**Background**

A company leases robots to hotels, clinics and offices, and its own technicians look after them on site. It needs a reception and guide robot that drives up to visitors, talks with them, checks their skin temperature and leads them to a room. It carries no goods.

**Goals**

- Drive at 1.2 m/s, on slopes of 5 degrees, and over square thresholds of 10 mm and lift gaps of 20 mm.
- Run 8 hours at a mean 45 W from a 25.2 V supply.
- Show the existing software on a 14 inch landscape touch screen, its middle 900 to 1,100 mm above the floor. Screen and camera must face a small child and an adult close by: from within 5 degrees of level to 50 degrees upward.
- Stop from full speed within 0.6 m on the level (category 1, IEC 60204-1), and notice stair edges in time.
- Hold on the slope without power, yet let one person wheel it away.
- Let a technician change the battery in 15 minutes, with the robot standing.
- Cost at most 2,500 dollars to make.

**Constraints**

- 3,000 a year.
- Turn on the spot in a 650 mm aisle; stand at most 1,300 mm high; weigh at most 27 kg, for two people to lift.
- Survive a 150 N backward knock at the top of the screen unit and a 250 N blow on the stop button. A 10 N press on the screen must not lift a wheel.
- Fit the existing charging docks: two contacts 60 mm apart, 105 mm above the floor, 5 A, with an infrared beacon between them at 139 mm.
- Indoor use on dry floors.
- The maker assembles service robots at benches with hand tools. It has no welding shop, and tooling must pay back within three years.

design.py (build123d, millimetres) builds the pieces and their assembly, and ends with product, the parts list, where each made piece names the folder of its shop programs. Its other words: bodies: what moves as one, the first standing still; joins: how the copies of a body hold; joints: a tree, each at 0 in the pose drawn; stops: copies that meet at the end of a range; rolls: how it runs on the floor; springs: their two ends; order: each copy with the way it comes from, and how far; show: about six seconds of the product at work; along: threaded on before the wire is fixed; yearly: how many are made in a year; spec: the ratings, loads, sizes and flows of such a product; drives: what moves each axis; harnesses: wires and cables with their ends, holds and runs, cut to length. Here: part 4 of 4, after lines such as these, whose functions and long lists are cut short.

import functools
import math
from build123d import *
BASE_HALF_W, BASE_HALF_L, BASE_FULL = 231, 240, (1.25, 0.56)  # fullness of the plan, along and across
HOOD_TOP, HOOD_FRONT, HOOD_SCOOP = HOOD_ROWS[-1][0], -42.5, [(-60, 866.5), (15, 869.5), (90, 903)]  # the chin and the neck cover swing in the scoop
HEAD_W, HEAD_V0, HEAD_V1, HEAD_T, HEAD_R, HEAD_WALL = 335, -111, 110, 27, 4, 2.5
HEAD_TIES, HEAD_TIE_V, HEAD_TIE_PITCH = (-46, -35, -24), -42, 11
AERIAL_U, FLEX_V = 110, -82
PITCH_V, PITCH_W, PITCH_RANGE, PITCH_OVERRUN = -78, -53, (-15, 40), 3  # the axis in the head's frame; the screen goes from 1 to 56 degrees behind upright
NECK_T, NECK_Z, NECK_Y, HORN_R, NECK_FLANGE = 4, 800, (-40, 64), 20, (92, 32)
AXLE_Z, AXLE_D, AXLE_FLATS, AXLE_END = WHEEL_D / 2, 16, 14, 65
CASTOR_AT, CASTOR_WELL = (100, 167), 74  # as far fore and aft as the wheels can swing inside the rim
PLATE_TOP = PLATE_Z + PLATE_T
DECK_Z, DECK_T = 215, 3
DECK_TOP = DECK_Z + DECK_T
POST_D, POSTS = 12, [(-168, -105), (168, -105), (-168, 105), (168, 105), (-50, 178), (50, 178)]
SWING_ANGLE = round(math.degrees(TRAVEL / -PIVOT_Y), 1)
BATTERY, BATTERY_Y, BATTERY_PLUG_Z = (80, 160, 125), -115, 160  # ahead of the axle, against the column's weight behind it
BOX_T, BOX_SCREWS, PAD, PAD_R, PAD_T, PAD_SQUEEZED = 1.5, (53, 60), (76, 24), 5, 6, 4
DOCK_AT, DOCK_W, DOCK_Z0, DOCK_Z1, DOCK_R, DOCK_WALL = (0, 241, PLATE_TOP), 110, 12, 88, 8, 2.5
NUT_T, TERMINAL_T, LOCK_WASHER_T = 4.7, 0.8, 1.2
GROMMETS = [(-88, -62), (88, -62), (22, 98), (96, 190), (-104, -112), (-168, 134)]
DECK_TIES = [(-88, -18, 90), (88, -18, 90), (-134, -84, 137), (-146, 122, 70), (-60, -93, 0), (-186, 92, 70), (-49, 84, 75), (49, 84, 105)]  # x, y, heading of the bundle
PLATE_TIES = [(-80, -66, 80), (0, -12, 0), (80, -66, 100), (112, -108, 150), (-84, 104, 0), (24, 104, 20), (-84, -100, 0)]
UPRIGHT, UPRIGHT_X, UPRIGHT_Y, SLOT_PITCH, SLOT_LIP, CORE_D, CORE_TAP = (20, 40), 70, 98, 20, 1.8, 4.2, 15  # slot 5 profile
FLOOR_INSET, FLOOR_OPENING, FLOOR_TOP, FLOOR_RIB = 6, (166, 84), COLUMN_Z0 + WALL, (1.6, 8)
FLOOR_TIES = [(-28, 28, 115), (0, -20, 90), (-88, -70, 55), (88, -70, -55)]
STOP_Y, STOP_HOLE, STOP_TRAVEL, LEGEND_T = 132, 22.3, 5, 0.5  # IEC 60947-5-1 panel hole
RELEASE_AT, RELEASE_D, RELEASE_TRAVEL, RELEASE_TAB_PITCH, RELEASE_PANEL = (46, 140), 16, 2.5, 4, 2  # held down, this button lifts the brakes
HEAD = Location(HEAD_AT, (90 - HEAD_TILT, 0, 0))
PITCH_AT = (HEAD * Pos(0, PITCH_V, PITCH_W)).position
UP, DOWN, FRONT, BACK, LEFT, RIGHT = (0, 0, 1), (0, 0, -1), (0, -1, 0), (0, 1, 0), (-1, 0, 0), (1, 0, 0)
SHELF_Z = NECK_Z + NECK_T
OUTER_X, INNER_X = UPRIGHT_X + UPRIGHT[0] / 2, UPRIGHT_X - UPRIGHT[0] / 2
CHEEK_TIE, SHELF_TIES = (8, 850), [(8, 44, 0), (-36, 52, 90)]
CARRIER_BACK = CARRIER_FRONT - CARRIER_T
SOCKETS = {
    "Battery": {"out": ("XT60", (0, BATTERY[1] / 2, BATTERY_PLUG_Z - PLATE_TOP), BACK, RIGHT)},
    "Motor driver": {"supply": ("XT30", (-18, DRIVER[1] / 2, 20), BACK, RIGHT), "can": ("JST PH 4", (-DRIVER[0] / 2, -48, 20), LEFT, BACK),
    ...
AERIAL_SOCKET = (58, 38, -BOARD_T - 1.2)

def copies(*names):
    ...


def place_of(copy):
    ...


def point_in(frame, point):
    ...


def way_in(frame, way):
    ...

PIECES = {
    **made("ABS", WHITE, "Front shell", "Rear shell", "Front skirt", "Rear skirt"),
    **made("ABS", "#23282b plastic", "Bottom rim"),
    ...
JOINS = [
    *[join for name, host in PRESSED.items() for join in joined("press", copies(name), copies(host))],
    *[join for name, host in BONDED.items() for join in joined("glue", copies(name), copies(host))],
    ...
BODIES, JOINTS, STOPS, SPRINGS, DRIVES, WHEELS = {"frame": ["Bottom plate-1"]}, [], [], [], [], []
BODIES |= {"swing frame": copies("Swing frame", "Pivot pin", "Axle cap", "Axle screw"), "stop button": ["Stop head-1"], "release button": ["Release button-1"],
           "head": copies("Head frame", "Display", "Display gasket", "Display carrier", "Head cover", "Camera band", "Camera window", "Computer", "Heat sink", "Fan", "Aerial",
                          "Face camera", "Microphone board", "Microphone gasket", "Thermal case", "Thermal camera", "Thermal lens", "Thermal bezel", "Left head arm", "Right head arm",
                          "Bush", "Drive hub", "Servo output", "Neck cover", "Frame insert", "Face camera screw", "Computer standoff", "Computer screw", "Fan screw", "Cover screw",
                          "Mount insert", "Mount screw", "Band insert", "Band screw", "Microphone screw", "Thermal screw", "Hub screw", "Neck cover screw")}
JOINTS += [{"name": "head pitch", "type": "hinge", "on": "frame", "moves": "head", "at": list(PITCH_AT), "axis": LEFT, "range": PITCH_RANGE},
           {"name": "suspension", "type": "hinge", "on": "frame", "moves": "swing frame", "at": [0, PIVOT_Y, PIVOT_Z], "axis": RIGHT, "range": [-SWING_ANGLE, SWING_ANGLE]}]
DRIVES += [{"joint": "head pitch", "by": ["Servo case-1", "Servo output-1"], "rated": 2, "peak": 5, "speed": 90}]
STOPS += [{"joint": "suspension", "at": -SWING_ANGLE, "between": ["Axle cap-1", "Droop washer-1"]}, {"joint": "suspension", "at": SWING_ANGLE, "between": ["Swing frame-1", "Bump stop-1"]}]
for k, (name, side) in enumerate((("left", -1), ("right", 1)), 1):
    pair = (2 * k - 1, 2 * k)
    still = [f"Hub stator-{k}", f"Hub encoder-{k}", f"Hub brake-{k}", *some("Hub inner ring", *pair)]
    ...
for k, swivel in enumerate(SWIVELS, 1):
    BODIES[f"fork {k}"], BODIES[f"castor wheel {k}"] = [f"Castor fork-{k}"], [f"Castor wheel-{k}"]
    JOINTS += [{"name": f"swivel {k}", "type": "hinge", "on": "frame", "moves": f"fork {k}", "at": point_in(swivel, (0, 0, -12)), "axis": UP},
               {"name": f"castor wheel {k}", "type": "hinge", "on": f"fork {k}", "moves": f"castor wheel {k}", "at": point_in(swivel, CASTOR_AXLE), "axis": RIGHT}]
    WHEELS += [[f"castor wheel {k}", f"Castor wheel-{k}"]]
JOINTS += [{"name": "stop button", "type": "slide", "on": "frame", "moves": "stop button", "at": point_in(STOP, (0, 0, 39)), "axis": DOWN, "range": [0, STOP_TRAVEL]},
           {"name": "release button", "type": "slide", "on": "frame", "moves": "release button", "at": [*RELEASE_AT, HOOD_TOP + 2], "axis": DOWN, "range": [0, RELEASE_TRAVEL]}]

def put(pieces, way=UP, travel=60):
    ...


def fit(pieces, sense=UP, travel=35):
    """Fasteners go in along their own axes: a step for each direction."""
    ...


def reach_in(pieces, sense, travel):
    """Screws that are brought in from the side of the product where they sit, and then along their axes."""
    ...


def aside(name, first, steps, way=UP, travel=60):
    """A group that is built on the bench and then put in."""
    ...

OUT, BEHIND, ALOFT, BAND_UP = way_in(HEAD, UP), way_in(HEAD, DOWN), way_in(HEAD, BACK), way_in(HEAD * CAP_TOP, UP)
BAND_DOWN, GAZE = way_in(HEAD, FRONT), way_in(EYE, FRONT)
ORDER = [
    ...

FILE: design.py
    *aside("rear shell", "Rear shell-1", [*[step for k in (1, 2) for step in aside(f"speaker {k}", f"Speaker-{k}", put([f"Speaker gasket-{k}"], BACK), FRONT)],
                                          *fit(copies("Speaker screw"))], BACK, 200), *fit(copies("Rear shell screw"), travel=130),
    # The skirts go on last and hang on the deck: they come off the standing robot, the rear one first, to reach the battery, the boards and the drives.
    *put(copies("Front skirt"), FRONT, 300), *reach_in(copies("Front skirt screw"), BACK, 240), *put(copies("Rear skirt"), BACK, 300), *fit(copies("Rear skirt screw"), travel=60),
]


# ---------------------------------------------------------------- Wiring

LINK_PINS = ["LIGHT_12V", "GND", "+5V", "GND", "DRIVE_EN", "PRE_EN", "CHARGE_OFF", "STOP", "PACK_V", "DOCK_V", "DRIVE_V", "CHARGE_I", "DOCK_IR", "CANH", "CANL"]
HEAD_PINS, STOP_PINS, RELEASE_PINS = ["HEAD_12V", "HEAD_12V", "GND", "GND", "CANH", "CANL"], ["STOP_12V", "STOP_LOOP", "STOP", "GND"], ["PUSH_24V", "RELEASE"]
SERVO_PINS = ["PITCH_24V", "GND", "CANH", "CANL"]
HOOD_PINS = STOP_PINS + RELEASE_PINS
TRUNK_PINS = HEAD_PINS + HOOD_PINS
CAN_PINS, LIDAR_PINS, RECEIVER_PINS, RING_PINS = ["CANH", "CANL", "GND", "STOP"], ["+5V", "GND", "LIDAR_TX", "LIDAR_RX"], ["+5V", "GND", "DOCK_IR"], ["LIGHT_12V", "GND", "RING"]
FLOOR_PINS = [net for k in (1, 2, 3, 4) for net in ("+5V", "GND", f"DROP{k}")]
REAR_PINS = ["+5V", "GND", "DROP5", "+5V", "GND", "DROP6", "LIGHT_12V", "GND", "GLOW"]
RANGE_PINS = [net for k in (1, 2, 3) for net in ("+5V", "GND", f"RANGE{k}")]
MIC_PINS = ["+3V3", "GND", "SCK", "WS", "SD1", "SD2", "SD3"]
PHASE_PINS, BRAKE_PINS, ENCODER_PINS = ["U", "V", "W"], {k: [f"BRAKE{k}", "GND"] for k in (1, 2)}, ["+5V", "GND", "HALL_U", "HALL_V", "HALL_W", "A", "B", "TEMP"]
USB_PINS, SPEAKER_PINS = ["VBUS", "D-", "D+", "GND"], ["L+", "L-", "R+", "R-"]
COLOURS = {"GND": "black", "STOP_LOOP": "white", **dict.fromkeys(["HEAD_12V", "LIGHT_12V", "STOP_12V"], "yellow"), **dict.fromkeys(["RELEASE", "BRAKE1", "BRAKE2"], "orange"),
           **dict.fromkeys(["+5V", "+3V3", "VBUS", "BAT", "FUSED", "+24V", "PUSH_24V", "PITCH_24V", "DRIVE", "DOCK"], "red")}
SIGNAL_COLOURS = ["blue", "white", "green", "grey", "violet", "orange", "brown"]


def end(copy, by, at, out, row=None, **more):
    """A wire's end, given in the frame of the copy that it is on."""
    frame = place_of(copy)
    return {"on": copy, "by": by, "at": point_in(frame, at), "out": way_in(frame, out), **({"row": way_in(frame, row)} if row else {}), **more}


def plug(copy, key, **more):
    return end(copy, *SOCKETS[copy.rpartition("-")[0]][key], **more)


def header(board, ref, **more):
    return {"board": f"{board}-1", "ref": ref, **more}


def wires(nets, a, b, size, amps, first=1):
    """Pin for pin from end a, beginning at its pin first, to end b. Signal wires carry next to nothing."""
    return [[net, f"{a}.{first + k}", f"{b}.{1 + k}", f"{size} {COLOURS.get(net, SIGNAL_COLOURS[k % 7])}", amps if net in (*COLOURS, *PHASE_PINS, *SPEAKER_PINS) else 0.05]
            for k, net in enumerate(nets)]


def slot_tie(copy, slots, z, **more):
    x, y, heading = slots
    return {"tie": copy, "at": [x, y, z], "along": way_in(Rot(0, 0, heading), RIGHT), **more}


def post_tie(k, z, side=RIGHT, **more):
    return {"tie": f"Spacer post-{k}", "at": list(Vector(*POSTS[k - 1], z) + Vector(side) * (POST_D / 2 + 4)), "along": UP, **more}


def box_tape(k, side):
    """Keeps a lead on the battery box, clear of the castor beside it."""
    return {"by": "tape", "on": f"Battery box-{k}", "at": [side * (BATTERY[0] / 2 + BOX_T + 2.5), -CASTOR_AT[1], PLATE_TOP + 22], "along": FRONT}


def plate_ties(*numbers):
    return {f"plate{k}": slot_tie("Bottom plate-1", PLATE_TIES[k - 1], PLATE_TOP + 3) for k in numbers}


def threes(pins, names, amps):
    """Supply, ground and signal from the controller to each of these ends."""
    return [wire for k, name in enumerate(names) for wire in wires(pins[3 * k:3 * k + 3], "controller", name, "AWG24", amps[k], 3 * k + 1)]


def upright_tie(side, z):
    return {"tie": "Upright-1" if side < 0 else "Upright-2", "at": [side * (UPRIGHT_X - UPRIGHT[0] / 2 - 3.5), UPRIGHT_Y, z], "along": UP}


def upright_ties(side):
    return {f"tie{k}": {**upright_tie(side, z), "after": "Neck screw-1"} for k, z in enumerate((445, 555, 665, 765), 1)}


def in_head(*points):
    return [point_in(HEAD, point) for point in points]


def head_tie(k, d):
    return {"tie": "Head cover-1", "at": point_in(HEAD, (HEAD_TIES[k], HEAD_TIE_V, -HEAD_T - d / 2 - 0.3)), "along": ALOFT, "after": "Mount screw-1"}


def through_neck(k):
    """Up through the head's axis, where a lead bends without being pulled."""
    return [[HEAD_TIES[k], PITCH_AT.Y + 6, PITCH_AT.Z - 30], [HEAD_TIES[k], PITCH_AT.Y, PITCH_AT.Z]]


def carrier_tape(u):
    return {"by": "tape", "on": "Display carrier-1", "at": point_in(HEAD, (u, 78, CARRIER_BACK - 1.5)), "along": ALOFT}


def motor_lead(k, name, side, brake_run):
    x, y = GROMMETS[k - 1]
    return {"name": f"{name.title()} motor", "after": BOARDS_IN,
            "ends": {"hub": end(f"Hub stator-{k}", "lead", (0, 0, -AXLE_END), DOWN), **{key: plug("Motor driver-1", f"{name} {key}") for key in ("phases", "sensors")},
                     "brake": header("Power board", f"J{7 + k}", keyed=LABELLED)},
            "holds": {"deck": slot_tie("Deck-1", DECK_TIES[k - 1], DECK_TOP + 4), "rear": slot_tie("Deck-1", DECK_TIES[5 + k], DECK_TOP + 2)},
            "runs": [{"via": ["hub", 280, [side * 72, 6, 90], [side * 62, 18, 136], [side * 80, -26, 176], [side * 88, -64, 194], [x, y, DECK_Z], "deck"], "cover": "braid"},
                     ["deck", 60, "phases"], ["deck", 80, "sensors"], ["deck", 115, [side * 74, 30, DECK_TOP + 3], "rear", brake_run, [side * 36, 116, 244], "brake"]],
            "wires": wires(PHASE_PINS, "hub", "phases", "AWG18 silicone", 6.5) + wires(ENCODER_PINS, "hub", "sensors", "AWG28 silicone", 0.1, 4)
            + wires(BRAKE_PINS[k], "hub", "brake", "AWG26 silicone", 0.3, 12)}


def aerial_lead(k, side):
    return {"name": f"Aerial lead {k}", "after": "Face camera screw-1",
            "ends": {"aerial": end(f"Aerial-{k}", "lead", (0, 0.5, -5), DOWN),
                     "radio": end("Computer-1", "U.FL", (side * AERIAL_SOCKET[0], *AERIAL_SOCKET[1:]), DOWN, exit=ALOFT)},
            "runs": [["aerial", 112, *in_head((side * (AERIAL_U - 14), 106, -21), (side * 66, 92, -19)), "radio"]],
            "cables": [{"kind": "coax", "d": 1.13, "from": "aerial", "to": "radio"}]}


def stop_terminal(x, side):
    return end("Stop contacts-1", "ferrule", (x, side * 19, -39), (0, side, 0))


def contact_ring(k, side):
    return end(f"Charge contact-{k}", "ring M5", (0, 0, -DOCK_WALL - NUT_T), (-side, 0, 0), DOWN)


STOP_PLUG, LABELLED, BOARDS_IN = [-24, 128, 735], "by labels", "Board screw-1"

# Rails
#   FUSED    battery, 25.2 V, behind the 15 A fuse F1. The dock charges it at 5 A, whether the main switch is on or off: through the break
#            contact of K2, which the controller opens to end a charge, an ideal diode that keeps the contacts dead, a shunt and the 7 A fuse F2
#   PUSH_24V FUSED behind the 1 A fuse F6: the brake release button, which needs neither the main switch nor the controller
#   +24V     FUSED behind the main switch; everything else hangs on it
#   DRIVE    +24V through relays K3 and K1 in series, 13 A at most: motor driver. K3 and K4 close first and charge the driver through 22 ohm
#            and the resettable fuse F4, so that this path has two breaks as well; DRIVE_V shows a welded contact
#   BRAKE    24 V behind K3 and the 1 A fuse F5, through relay K5, 0.3 A a brake; at rest K5 joins both brakes to the release button
#   PITCH_24V 24 V behind K3 and the 1 A fuse F11, 0.8 A at the peak: head servo, which the stop button cuts with the wheels
#   12 V     5 A converter U1 behind the 4 A fuse F3, 4.2 A at most, in fused branches: head 3 A (F7, 4 A, on two pins and wires), floor and
#            ring light 0.67 A (F8, 1 A), stop circuit 0.09 A (F9, 1 A). U1 shuts off at 22.3 V, which leaves charge to lift the brakes
#   5 V      converter U2 from 12 V, 0.7 A (F10, 1.5 A): base controller (3.3 V from it), lidar, drop and range sensors, dock receiver
# Loads                                  driver or input                  harness
#   hub motors, Halls, encoders            motor driver, one channel each   Left motor, Right motor
#   hub brakes                             power board J8, J9               Left motor, Right motor
#   head servo with its encoder            its own driver; power board J10  Head servo
#   stop button, first contact             coils of K1, K3, K4 and K5       Trunk, Stop lead
#   stop button, second contact            driver's stop input, controller  Trunk, Stop lead, Link, Driver bus
#   brake release button                   break contacts of K5             Trunk, Stop lead
#   lidar; front drop sensors              base controller J3; J4           Lidar; Floor
#   rear drop sensors and floor light      base controller J8               Rear floor
#   ring light; range sensors              base controller J5; J6           Ring light; Range sensors
#   dock receiver                          base controller J1               Dock panel, Link
#   display, cameras, microphones,         computer                         a lead each
#   speakers, aerials, fan
# The stop button gives a category 1 stop (IEC 60204-1): the driver brakes at 1.6 m/s2, from 1.2 m/s in 0.75 s and 0.45 m, and feeds the 17 J to
# the battery; after 0.9 s the relays fall, and the springs apply both brakes. Their 61 N at the tyres holds the robot on 5 degrees, which pull 20 N.
# Depth camera and range sensors find a stair edge 0.6 m or more before the castors; the drop sensors guard turning and creeping. It backs at 0.3 m/s.
# The CAN bus ends in the computer and in the motor driver, each with its 120 ohm resistor; the head servo hangs on a stub of 0.8 m, at 250 kbit/s.
HARNESSES = [
    {"name": "Battery lead", "after": BOARDS_IN, "ends": {"pack": plug("Battery-1", "out"), "board": header("Power board", "J1", keyed=LABELLED)},
     "holds": {"deck": {"by": "tape", "on": "Deck-1", "at": [10, 46, DECK_Z - 3], "along": BACK}},
     "runs": [["pack", 100, "deck", 190, [18, 86, 198], [*GROMMETS[2], DECK_Z], [22, 102, 255], [22, 127, 276], "board"]],
     "wires": wires(["GND", "BAT"], "pack", "board", "AWG16 silicone", 15)},
    {"name": "Drive supply", "after": BOARDS_IN, "ends": {"board": header("Power board", "J2", keyed=LABELLED), "driver": plug("Motor driver-1", "supply")},
     "runs": [["board", 115, [-18, 132, 272], [-18, 96, 250], "driver"]], "wires": wires(["GND", "DRIVE"], "board", "driver", "AWG16 silicone", 13)},
    motor_lead(1, "left", -1, 95),
    motor_lead(2, "right", 1, 80),
    {"name": "Dock panel", "after": "Contact nut-1",  # wired on the bench, before the terminal nuts go on
     "ends": {"switched": header("Power board", "J3", keyed=LABELLED, after=BOARDS_IN), "charge": header("Power board", "J4", after=BOARDS_IN), "signal": header("Power board", "J5", after=BOARDS_IN),
              "receiver": plug("Dock receiver-1", "out"), "minus": contact_ring(1, -1), "plus": contact_ring(2, 1),
              **{name: end("Main switch-1", "spade 6.3", (x, 0, -20), DOWN, BACK) for name, x in (("line", -5), ("load", 5))}},
     "holds": {"fork": {"at": [92, 182, 262], "along": [-0.4, -0.2, 0.9]}, "post": post_tie(6, 165, after=BOARDS_IN), "fan": {"at": [8, 148, 122], "along": BACK}},
     "runs": [["switched", 55, "fork"], ["charge", 46, "fork"], ["signal", 50, "fork"], {"via": ["fork", 115, [*GROMMETS[3], DECK_Z], "post", 145, [62, 140, 126], [30, 118, 122], "fan"], "cover": "braid"},
              ["fan", 65, "line"], ["fan", 70, "load"], ["fan", 80, "receiver"], ["fan", 100, [-6, 215, 106], "minus"], ["fan", 100, [6, 215, 106], "plus"]],
     "wires": [["FUSED", "switched.1", "line.1", "AWG16 silicone red", 15], ["+24V", "switched.2", "load.1", "AWG16 silicone orange", 15],
               ["DOCK", "charge.1", "plus.1", "AWG18 silicone red", 5], ["GND", "charge.2", "minus.1", "AWG18 silicone black", 5],
               *wires(RECEIVER_PINS, "signal", "receiver", "AWG24", 0.05)]},
    {"name": "Link", "after": BOARDS_IN, "ends": {"power": header("Power board", "J6"), "controller": header("Base controller", "J1")},
     "holds": {"deck": slot_tie("Deck-1", DECK_TIES[3], DECK_TOP + 4)},
     "runs": [{"via": ["power", 150, [-80, 178, 268], [-124, 166, 238], "deck", 115, [-160, 72, 264], "controller"], "cover": "braid"}],
     "wires": wires(LINK_PINS, "power", "controller", "AWG22", 0.7)},
    {"name": "Driver bus", "after": BOARDS_IN, "ends": {"controller": header("Base controller", "J2", keyed=LABELLED), "driver": plug("Motor driver-1", "can", keyed=LABELLED)},
     "runs": [{"via": ["controller", 110, [-120, -42, 256], [-80, -56, 244], "driver"], "cover": "twisted"}], "wires": wires(CAN_PINS, "controller", "driver", "AWG24", 0.05)},
    {"name": "Lidar", "after": "Riser screw-1", "ends": {"controller": header("Base controller", "J3"), "lidar": plug("Lidar-1", "out")},
     "holds": {"deck": slot_tie("Deck-1", DECK_TIES[4], DECK_TOP + 2.5)},
     "runs": [{"via": ["controller", 125, [-136, -60, 252], [-96, -88, 230], "deck", 135, [-20, -88, 250], [-2, -82, 292], "lidar"], "cover": "sleeve"}],
     "wires": wires(LIDAR_PINS, "controller", "lidar", "AWG24", 0.25)},
    {"name": "Floor", "after": BOARDS_IN,
     "ends": {"controller": header("Base controller", "J4"), **{f"drop{k}": plug(f"Drop sensor-{k}", "out", keyed=LABELLED) for k in (1, 2, 3, 4)}},
     "holds": {"deck": slot_tie("Deck-1", DECK_TIES[2], DECK_TOP + 4), "post": post_tie(1, 135), "left": box_tape(1, -1), "right": box_tape(2, 1), **plate_ties(1, 2, 3, 4, 7)},
     "runs": [{"via": ["controller", 100, [-168, -58, 262], "deck", 150, [*GROMMETS[4], DECK_Z], [-112, -114, 186], "post"], "cover": "braid"},
              ["post", 75, "drop1"], ["post", 110, [-130, -102, 90], "plate7", 100, [-50, -120, 90], "left", 50, "drop2"],
              ["post", 130, [-130, -94, 90], "plate1", 120, [-62, -20, 78], "plate2", 120, [62, -20, 78], "plate3"],
              ["plate3", 120, [52, -116, 90], "right", 50, "drop3"], ["plate3", 60, "plate4", 105, [158, -132, 108], "drop4"]],
     "wires": threes(FLOOR_PINS, ["drop1", "drop2", "drop3", "drop4"], [0.02] * 4)},
    {"name": "Rear floor", "after": BOARDS_IN,
     "ends": {"controller": header("Base controller", "J8", keyed=LABELLED), "glow": plug("Floor light-1", "in", keyed=LABELLED),
              **{f"drop{k}": plug(f"Drop sensor-{k}", "out", keyed=LABELLED) for k in (5, 6)}},
     "holds": {"deck": slot_tie("Deck-1", DECK_TIES[5], DECK_TOP + 3), "post": post_tie(3, 135), "left": post_tie(5, 96, FRONT), "right": post_tie(6, 96, FRONT), **plate_ties(5, 6)},
     "runs": [{"via": ["controller", 105, [-194, 52, 262], "deck", 145, [*GROMMETS[5], DECK_Z], "post"], "cover": "braid"}, ["post", 110, [-172, 122, 112], [-200, 104, 106], "glow"],
              ["post", 110, "plate5"], ["plate5", 95, "left", 80, [-63, 182, 118], "drop5"], ["plate5", 115, "plate6", 90, "right", 80, [63, 182, 118], "drop6"]],
     "wires": threes(REAR_PINS, ["drop5", "drop6", "glow"], [0.02, 0.02, 0.42])},
    {"name": "Ring light", "after": "Lid screw-1", "ends": {"controller": header("Base controller", "J5", keyed=LABELLED), "strip": plug("Ring light-1", "in")},
     "runs": [["controller", 145, [-180, 40, 275], [-160, 10, 300], "strip"]], "wires": wires(RING_PINS, "controller", "strip", "AWG24", 0.25)},
    {"name": "Range sensors", "after": "Riser screw-1",
     "ends": {"controller": header("Base controller", "J6", keyed=LABELLED),
              **{name: plug(f"Range sensor-{k}", "out", after="Floor screw-1", keyed=LABELLED) for k, name in enumerate(("left", "right", "rear"), 1)}},
     "holds": {"post": {"tie": "Upright-1", "at": [-UPRIGHT_X, UPRIGHT_Y - UPRIGHT[1] / 2 - 3.5, 306], "along": UP},
               "high": {"tie": "Upright-1", "at": [-UPRIGHT_X, UPRIGHT_Y - UPRIGHT[1] / 2 - 2.5, 375], "along": UP, "after": "Floor screw-1"},
               **{f"floor{k}": slot_tie("Column floor-1", slots, FLOOR_TOP + 3, after="Floor screw-1") for k, slots in enumerate(FLOOR_TIES, 1)}},
     "runs": [{"via": ["controller", 125, [-120, 40, 266], [-84, 58, 272], "post", 105, [-62, 70, 345], [-42, 52, 356], "floor1", 60, "floor2"], "cover": "sleeve"},
              {"via": ["floor2", 118, "floor3", 140, "left"], "cover": "sleeve"}, {"via": ["floor2", 118, "floor4", 140, "right"], "cover": "sleeve"},
              {"via": ["post", 71, "high", 170, [-44, 82, 412], "rear"], "cover": "sleeve"}],
     "wires": threes(RANGE_PINS, ["left", "right", "rear"], [0.06] * 3)},
    {"name": "Trunk", "after": "Riser screw-1",
     "ends": {"power": header("Power board", "J7"), "computer": plug("Computer-1", "trunk", after="Mount screw-1"),
              "stop": {"by": "JST SM 6", "at": STOP_PLUG, "out": DOWN, "row": RIGHT, "mates": "Stop lead.trunk", "after": "Hood screw-1"}},
     "holds": {"foot": upright_tie(-1, 312), **upright_ties(-1), "head": head_tie(0, 5),
               "cheek": {"tie": "Neck bracket-1", "at": [NECK_T + 3 - INNER_X, *CHEEK_TIE], "along": [0, -0.7, 0.7], "after": "Neck screw-1"}},
     "runs": [{"via": ["power", 95, "foot", 135, "tie1", 112, "tie2", 112, "tie3", 102, "tie4", 126, [-50, 70, 816], "cheek", 118, *through_neck(0), "head",
                       62, *in_head((-52, -14, -48)), "computer"], "cover": "twisted"}, ["tie3", 85, "stop"]],
     "wires": wires(HEAD_PINS, "power", "computer", "AWG22 flex", 1.5) + wires(HOOD_PINS, "power", "stop", "AWG22", 0.6, len(HEAD_PINS) + 1)},
    {"name": "Stop lead", "after": "Stop contacts-1",
     "ends": {"trunk": {"by": "JST SM 6", "at": STOP_PLUG, "out": UP, "row": RIGHT, "mates": "Trunk.stop", "after": "Hood screw-1"},
              "release": end("Release body-1", "solder", (-RELEASE_TAB_PITCH / 2, 0, -33), DOWN, RIGHT, pitch=RELEASE_TAB_PITCH),
              **{f"terminal{k}": stop_terminal(x, side) for k, (x, side) in enumerate([(-5, -1), (-5, 1), (5, -1), (5, 1)], 1)}},
     "holds": {"fork": {"at": [0, STOP_Y, HOOD_TOP - 92], "along": UP}},
     "runs": [{"via": ["trunk", 80, "fork"], "cover": "sleeve"}, ["fork", 80, "release"], *[["fork", 85, [0, STOP_Y + (-1) ** k * 38, HOOD_TOP - 54], f"terminal{k}"] for k in range(1, 5)]],
     "wires": [[net, f"trunk.{k}", f"terminal{k}.1", f"AWG22 {COLOURS.get(net, SIGNAL_COLOURS[k - 1])}", 0.09] for k, net in enumerate(STOP_PINS, 1)]
     + wires(RELEASE_PINS, "trunk", "release", "AWG22", 0.6, len(STOP_PINS) + 1)},
    {"name": "Head servo", "after": "Riser screw-1", "ends": {"power": header("Power board", "J10"), "servo": plug("Servo case-1", "bus", after="Neck screw-1")},
     "holds": {"foot": upright_tie(1, 312), **upright_ties(1)},
     "runs": [{"via": ["power", 145, "foot", 135, "tie1", 112, "tie2", 112, "tie3", 102, "tie4", 183, [44, 76, 830], [24, 10, 858], "servo"], "cover": "twisted"}],
     "wires": wires(SERVO_PINS, "power", "servo", "AWG24", 0.8)},
    {"name": "Speakers", "after": "Neck screw-1",
     "ends": {"computer": plug("Computer-1", "audio", after="Mount screw-1"),
              **{name: end(f"Speaker-{k}", "spade 2.8", (0, -26, -20), DOWN, RIGHT, pitch=6) for k, name in enumerate(("left", "right"), 1)}},
     "holds": {"head": head_tie(1, 3.5), "shelf": slot_tie("Neck bracket-1", SHELF_TIES[1], SHELF_Z + 2)},
     "runs": [{"via": ["computer", 54, *in_head((-40, -18, -44)), "head", 182, *through_neck(1)[::-1], [-38, 16, 826], "shelf"], "cover": "twisted"}, ["shelf", 160, "left"], ["shelf", 180, "right"]],
     "wires": wires(SPEAKER_PINS[:2], "computer", "left", "AWG24 flex", 1) + wires(SPEAKER_PINS[2:], "computer", "right", "AWG24 flex", 1, 3)},
    {"name": "Depth camera lead", "after": "Neck screw-1",
     "ends": {"camera": plug("Depth camera-1", "usb"), "computer": plug("Computer-1", "usb", exit=BAND_DOWN, after="Mount screw-1")},
     "holds": {"shelf": slot_tie("Neck bracket-1", SHELF_TIES[0], SHELF_Z + 1.7), "head": head_tie(2, 2.8)},
     "runs": [["camera", 175, [104, 10, 832], [58, 44, 826], "shelf", 182, [-22, 24, 830], *through_neck(2), "head", 62, "computer"]],
     "cables": [{"kind": "USB flex cable", "d": 2.8, "from": "camera", "to": "computer", "amps": 0.4}]},
    {"name": "Display flex", "after": "Computer screw-1", "ends": {"display": plug("Display-1", "flex"), "computer": plug("Computer-1", "flex")},
     "runs": [["display", 38, "computer"]], "cables": [{"kind": "FFC 40-way 0.5 pitch", "from": "display", "to": "computer", "amps": 0.4}]},
    {"name": "Fan lead", "after": "Fan screw-1", "ends": {"fan": end("Fan-1", "lead", (20, -8, -5), RIGHT), "computer": plug("Computer-1", "fan")},
     "runs": [["fan", 32, "computer"]], "wires": wires(["+5V", "GND"], "fan", "computer", "AWG28", 0.18)},
    aerial_lead(1, -1),
    aerial_lead(2, 1),
    {"name": "Face camera lead", "after": "Face camera screw-1", "ends": {"camera": plug("Face camera-1", "usb"), "computer": plug("Computer-1", "camera")},
     "runs": [{"via": ["camera", 105, *in_head((8, 126, -29), (17, 114, -20)), "computer"], "cover": "twisted"}], "wires": wires(USB_PINS, "camera", "computer", "AWG28", 0.2)},
    {"name": "Thermal camera lead", "after": "Face camera screw-1", "ends": {"camera": plug("Thermal camera-1", "usb"), "computer": plug("Computer-1", "thermal")},
     "holds": {"tape": carrier_tape(-32)},
     "runs": [{"via": ["camera", 135, *in_head((-92, 122, -34), (-62, 122, -36), (-44, 108, -19)), "tape", 32, "computer"], "cover": "twisted"}], "wires": wires(USB_PINS, "camera", "computer", "AWG28", 0.1)},
    {"name": "Microphone lead", "after": "Face camera screw-1", "ends": {"board": header("Microphone board", "J1"), "computer": plug("Computer-1", "microphones")},
     "holds": {"tape": carrier_tape(46)},
     "runs": [["board", 135, *in_head((-8, 112, -46), (32, 120, -36), (46, 108, -19)), "tape", 32, "computer"]], "wires": wires(MIC_PINS, "board", "computer", "AWG28", 0.01)},
]

product = {
    "name": "Reception and guide robot",
    "yearly": 3000,
    "pieces": PIECES,
    "bodies": BODIES,
    "joins": JOINS,
    "joints": JOINTS,
    "stops": STOPS,
    "springs": SPRINGS,
    "drives": DRIVES,
    "rolls": {"along": FRONT, "wheels": WHEELS},
    "order": ORDER,
    "harnesses": HARNESSES,
    "show": [
        {"move": {"roll": 400}, "seconds": 1},
        {"move": {"roll": 500, "suspension": SWING_ANGLE}, "seconds": 0.3},
        {"move": {"roll": 600, "suspension": 0, "head pitch": 10}, "seconds": 0.3},
        {"move": {"roll": 740, "head pitch": 34}, "seconds": 0.5},
        {"move": {"roll": 800, "head pitch": PITCH_RANGE[1]}, "seconds": 1},
        {"move": {"head pitch": PITCH_RANGE[0]}, "seconds": 1.4},
        {"move": {"roll": 730, "head pitch": 0, **{f"swivel {k}": 180 * (-1) ** k for k in range(1, 5)}}, "seconds": 0.8},
        {"move": {"roll": 0}, "seconds": 2.5},
        {"move": {"stop button": STOP_TRAVEL}, "seconds": 0.4},
        {"move": {"release button": RELEASE_TRAVEL}, "seconds": 0.3},
        {"move": {"roll": 150, **{f"swivel {k}": 0 for k in range(1, 5)}}, "seconds": 0.8},
    ],
    "spec": {"grams": 21000, "size": [2 * BASE_HALF_W, None, 1160], "volts": 25.2, "watts": 45, "run_hours": 8,
             "loads": [{"on": "Camera band-1", "newtons": 150, "way": BACK}, {"on": "Stop body-1", "newtons": 250, "way": DOWN}]},  # a knock on the head, a blow on the stop button
}
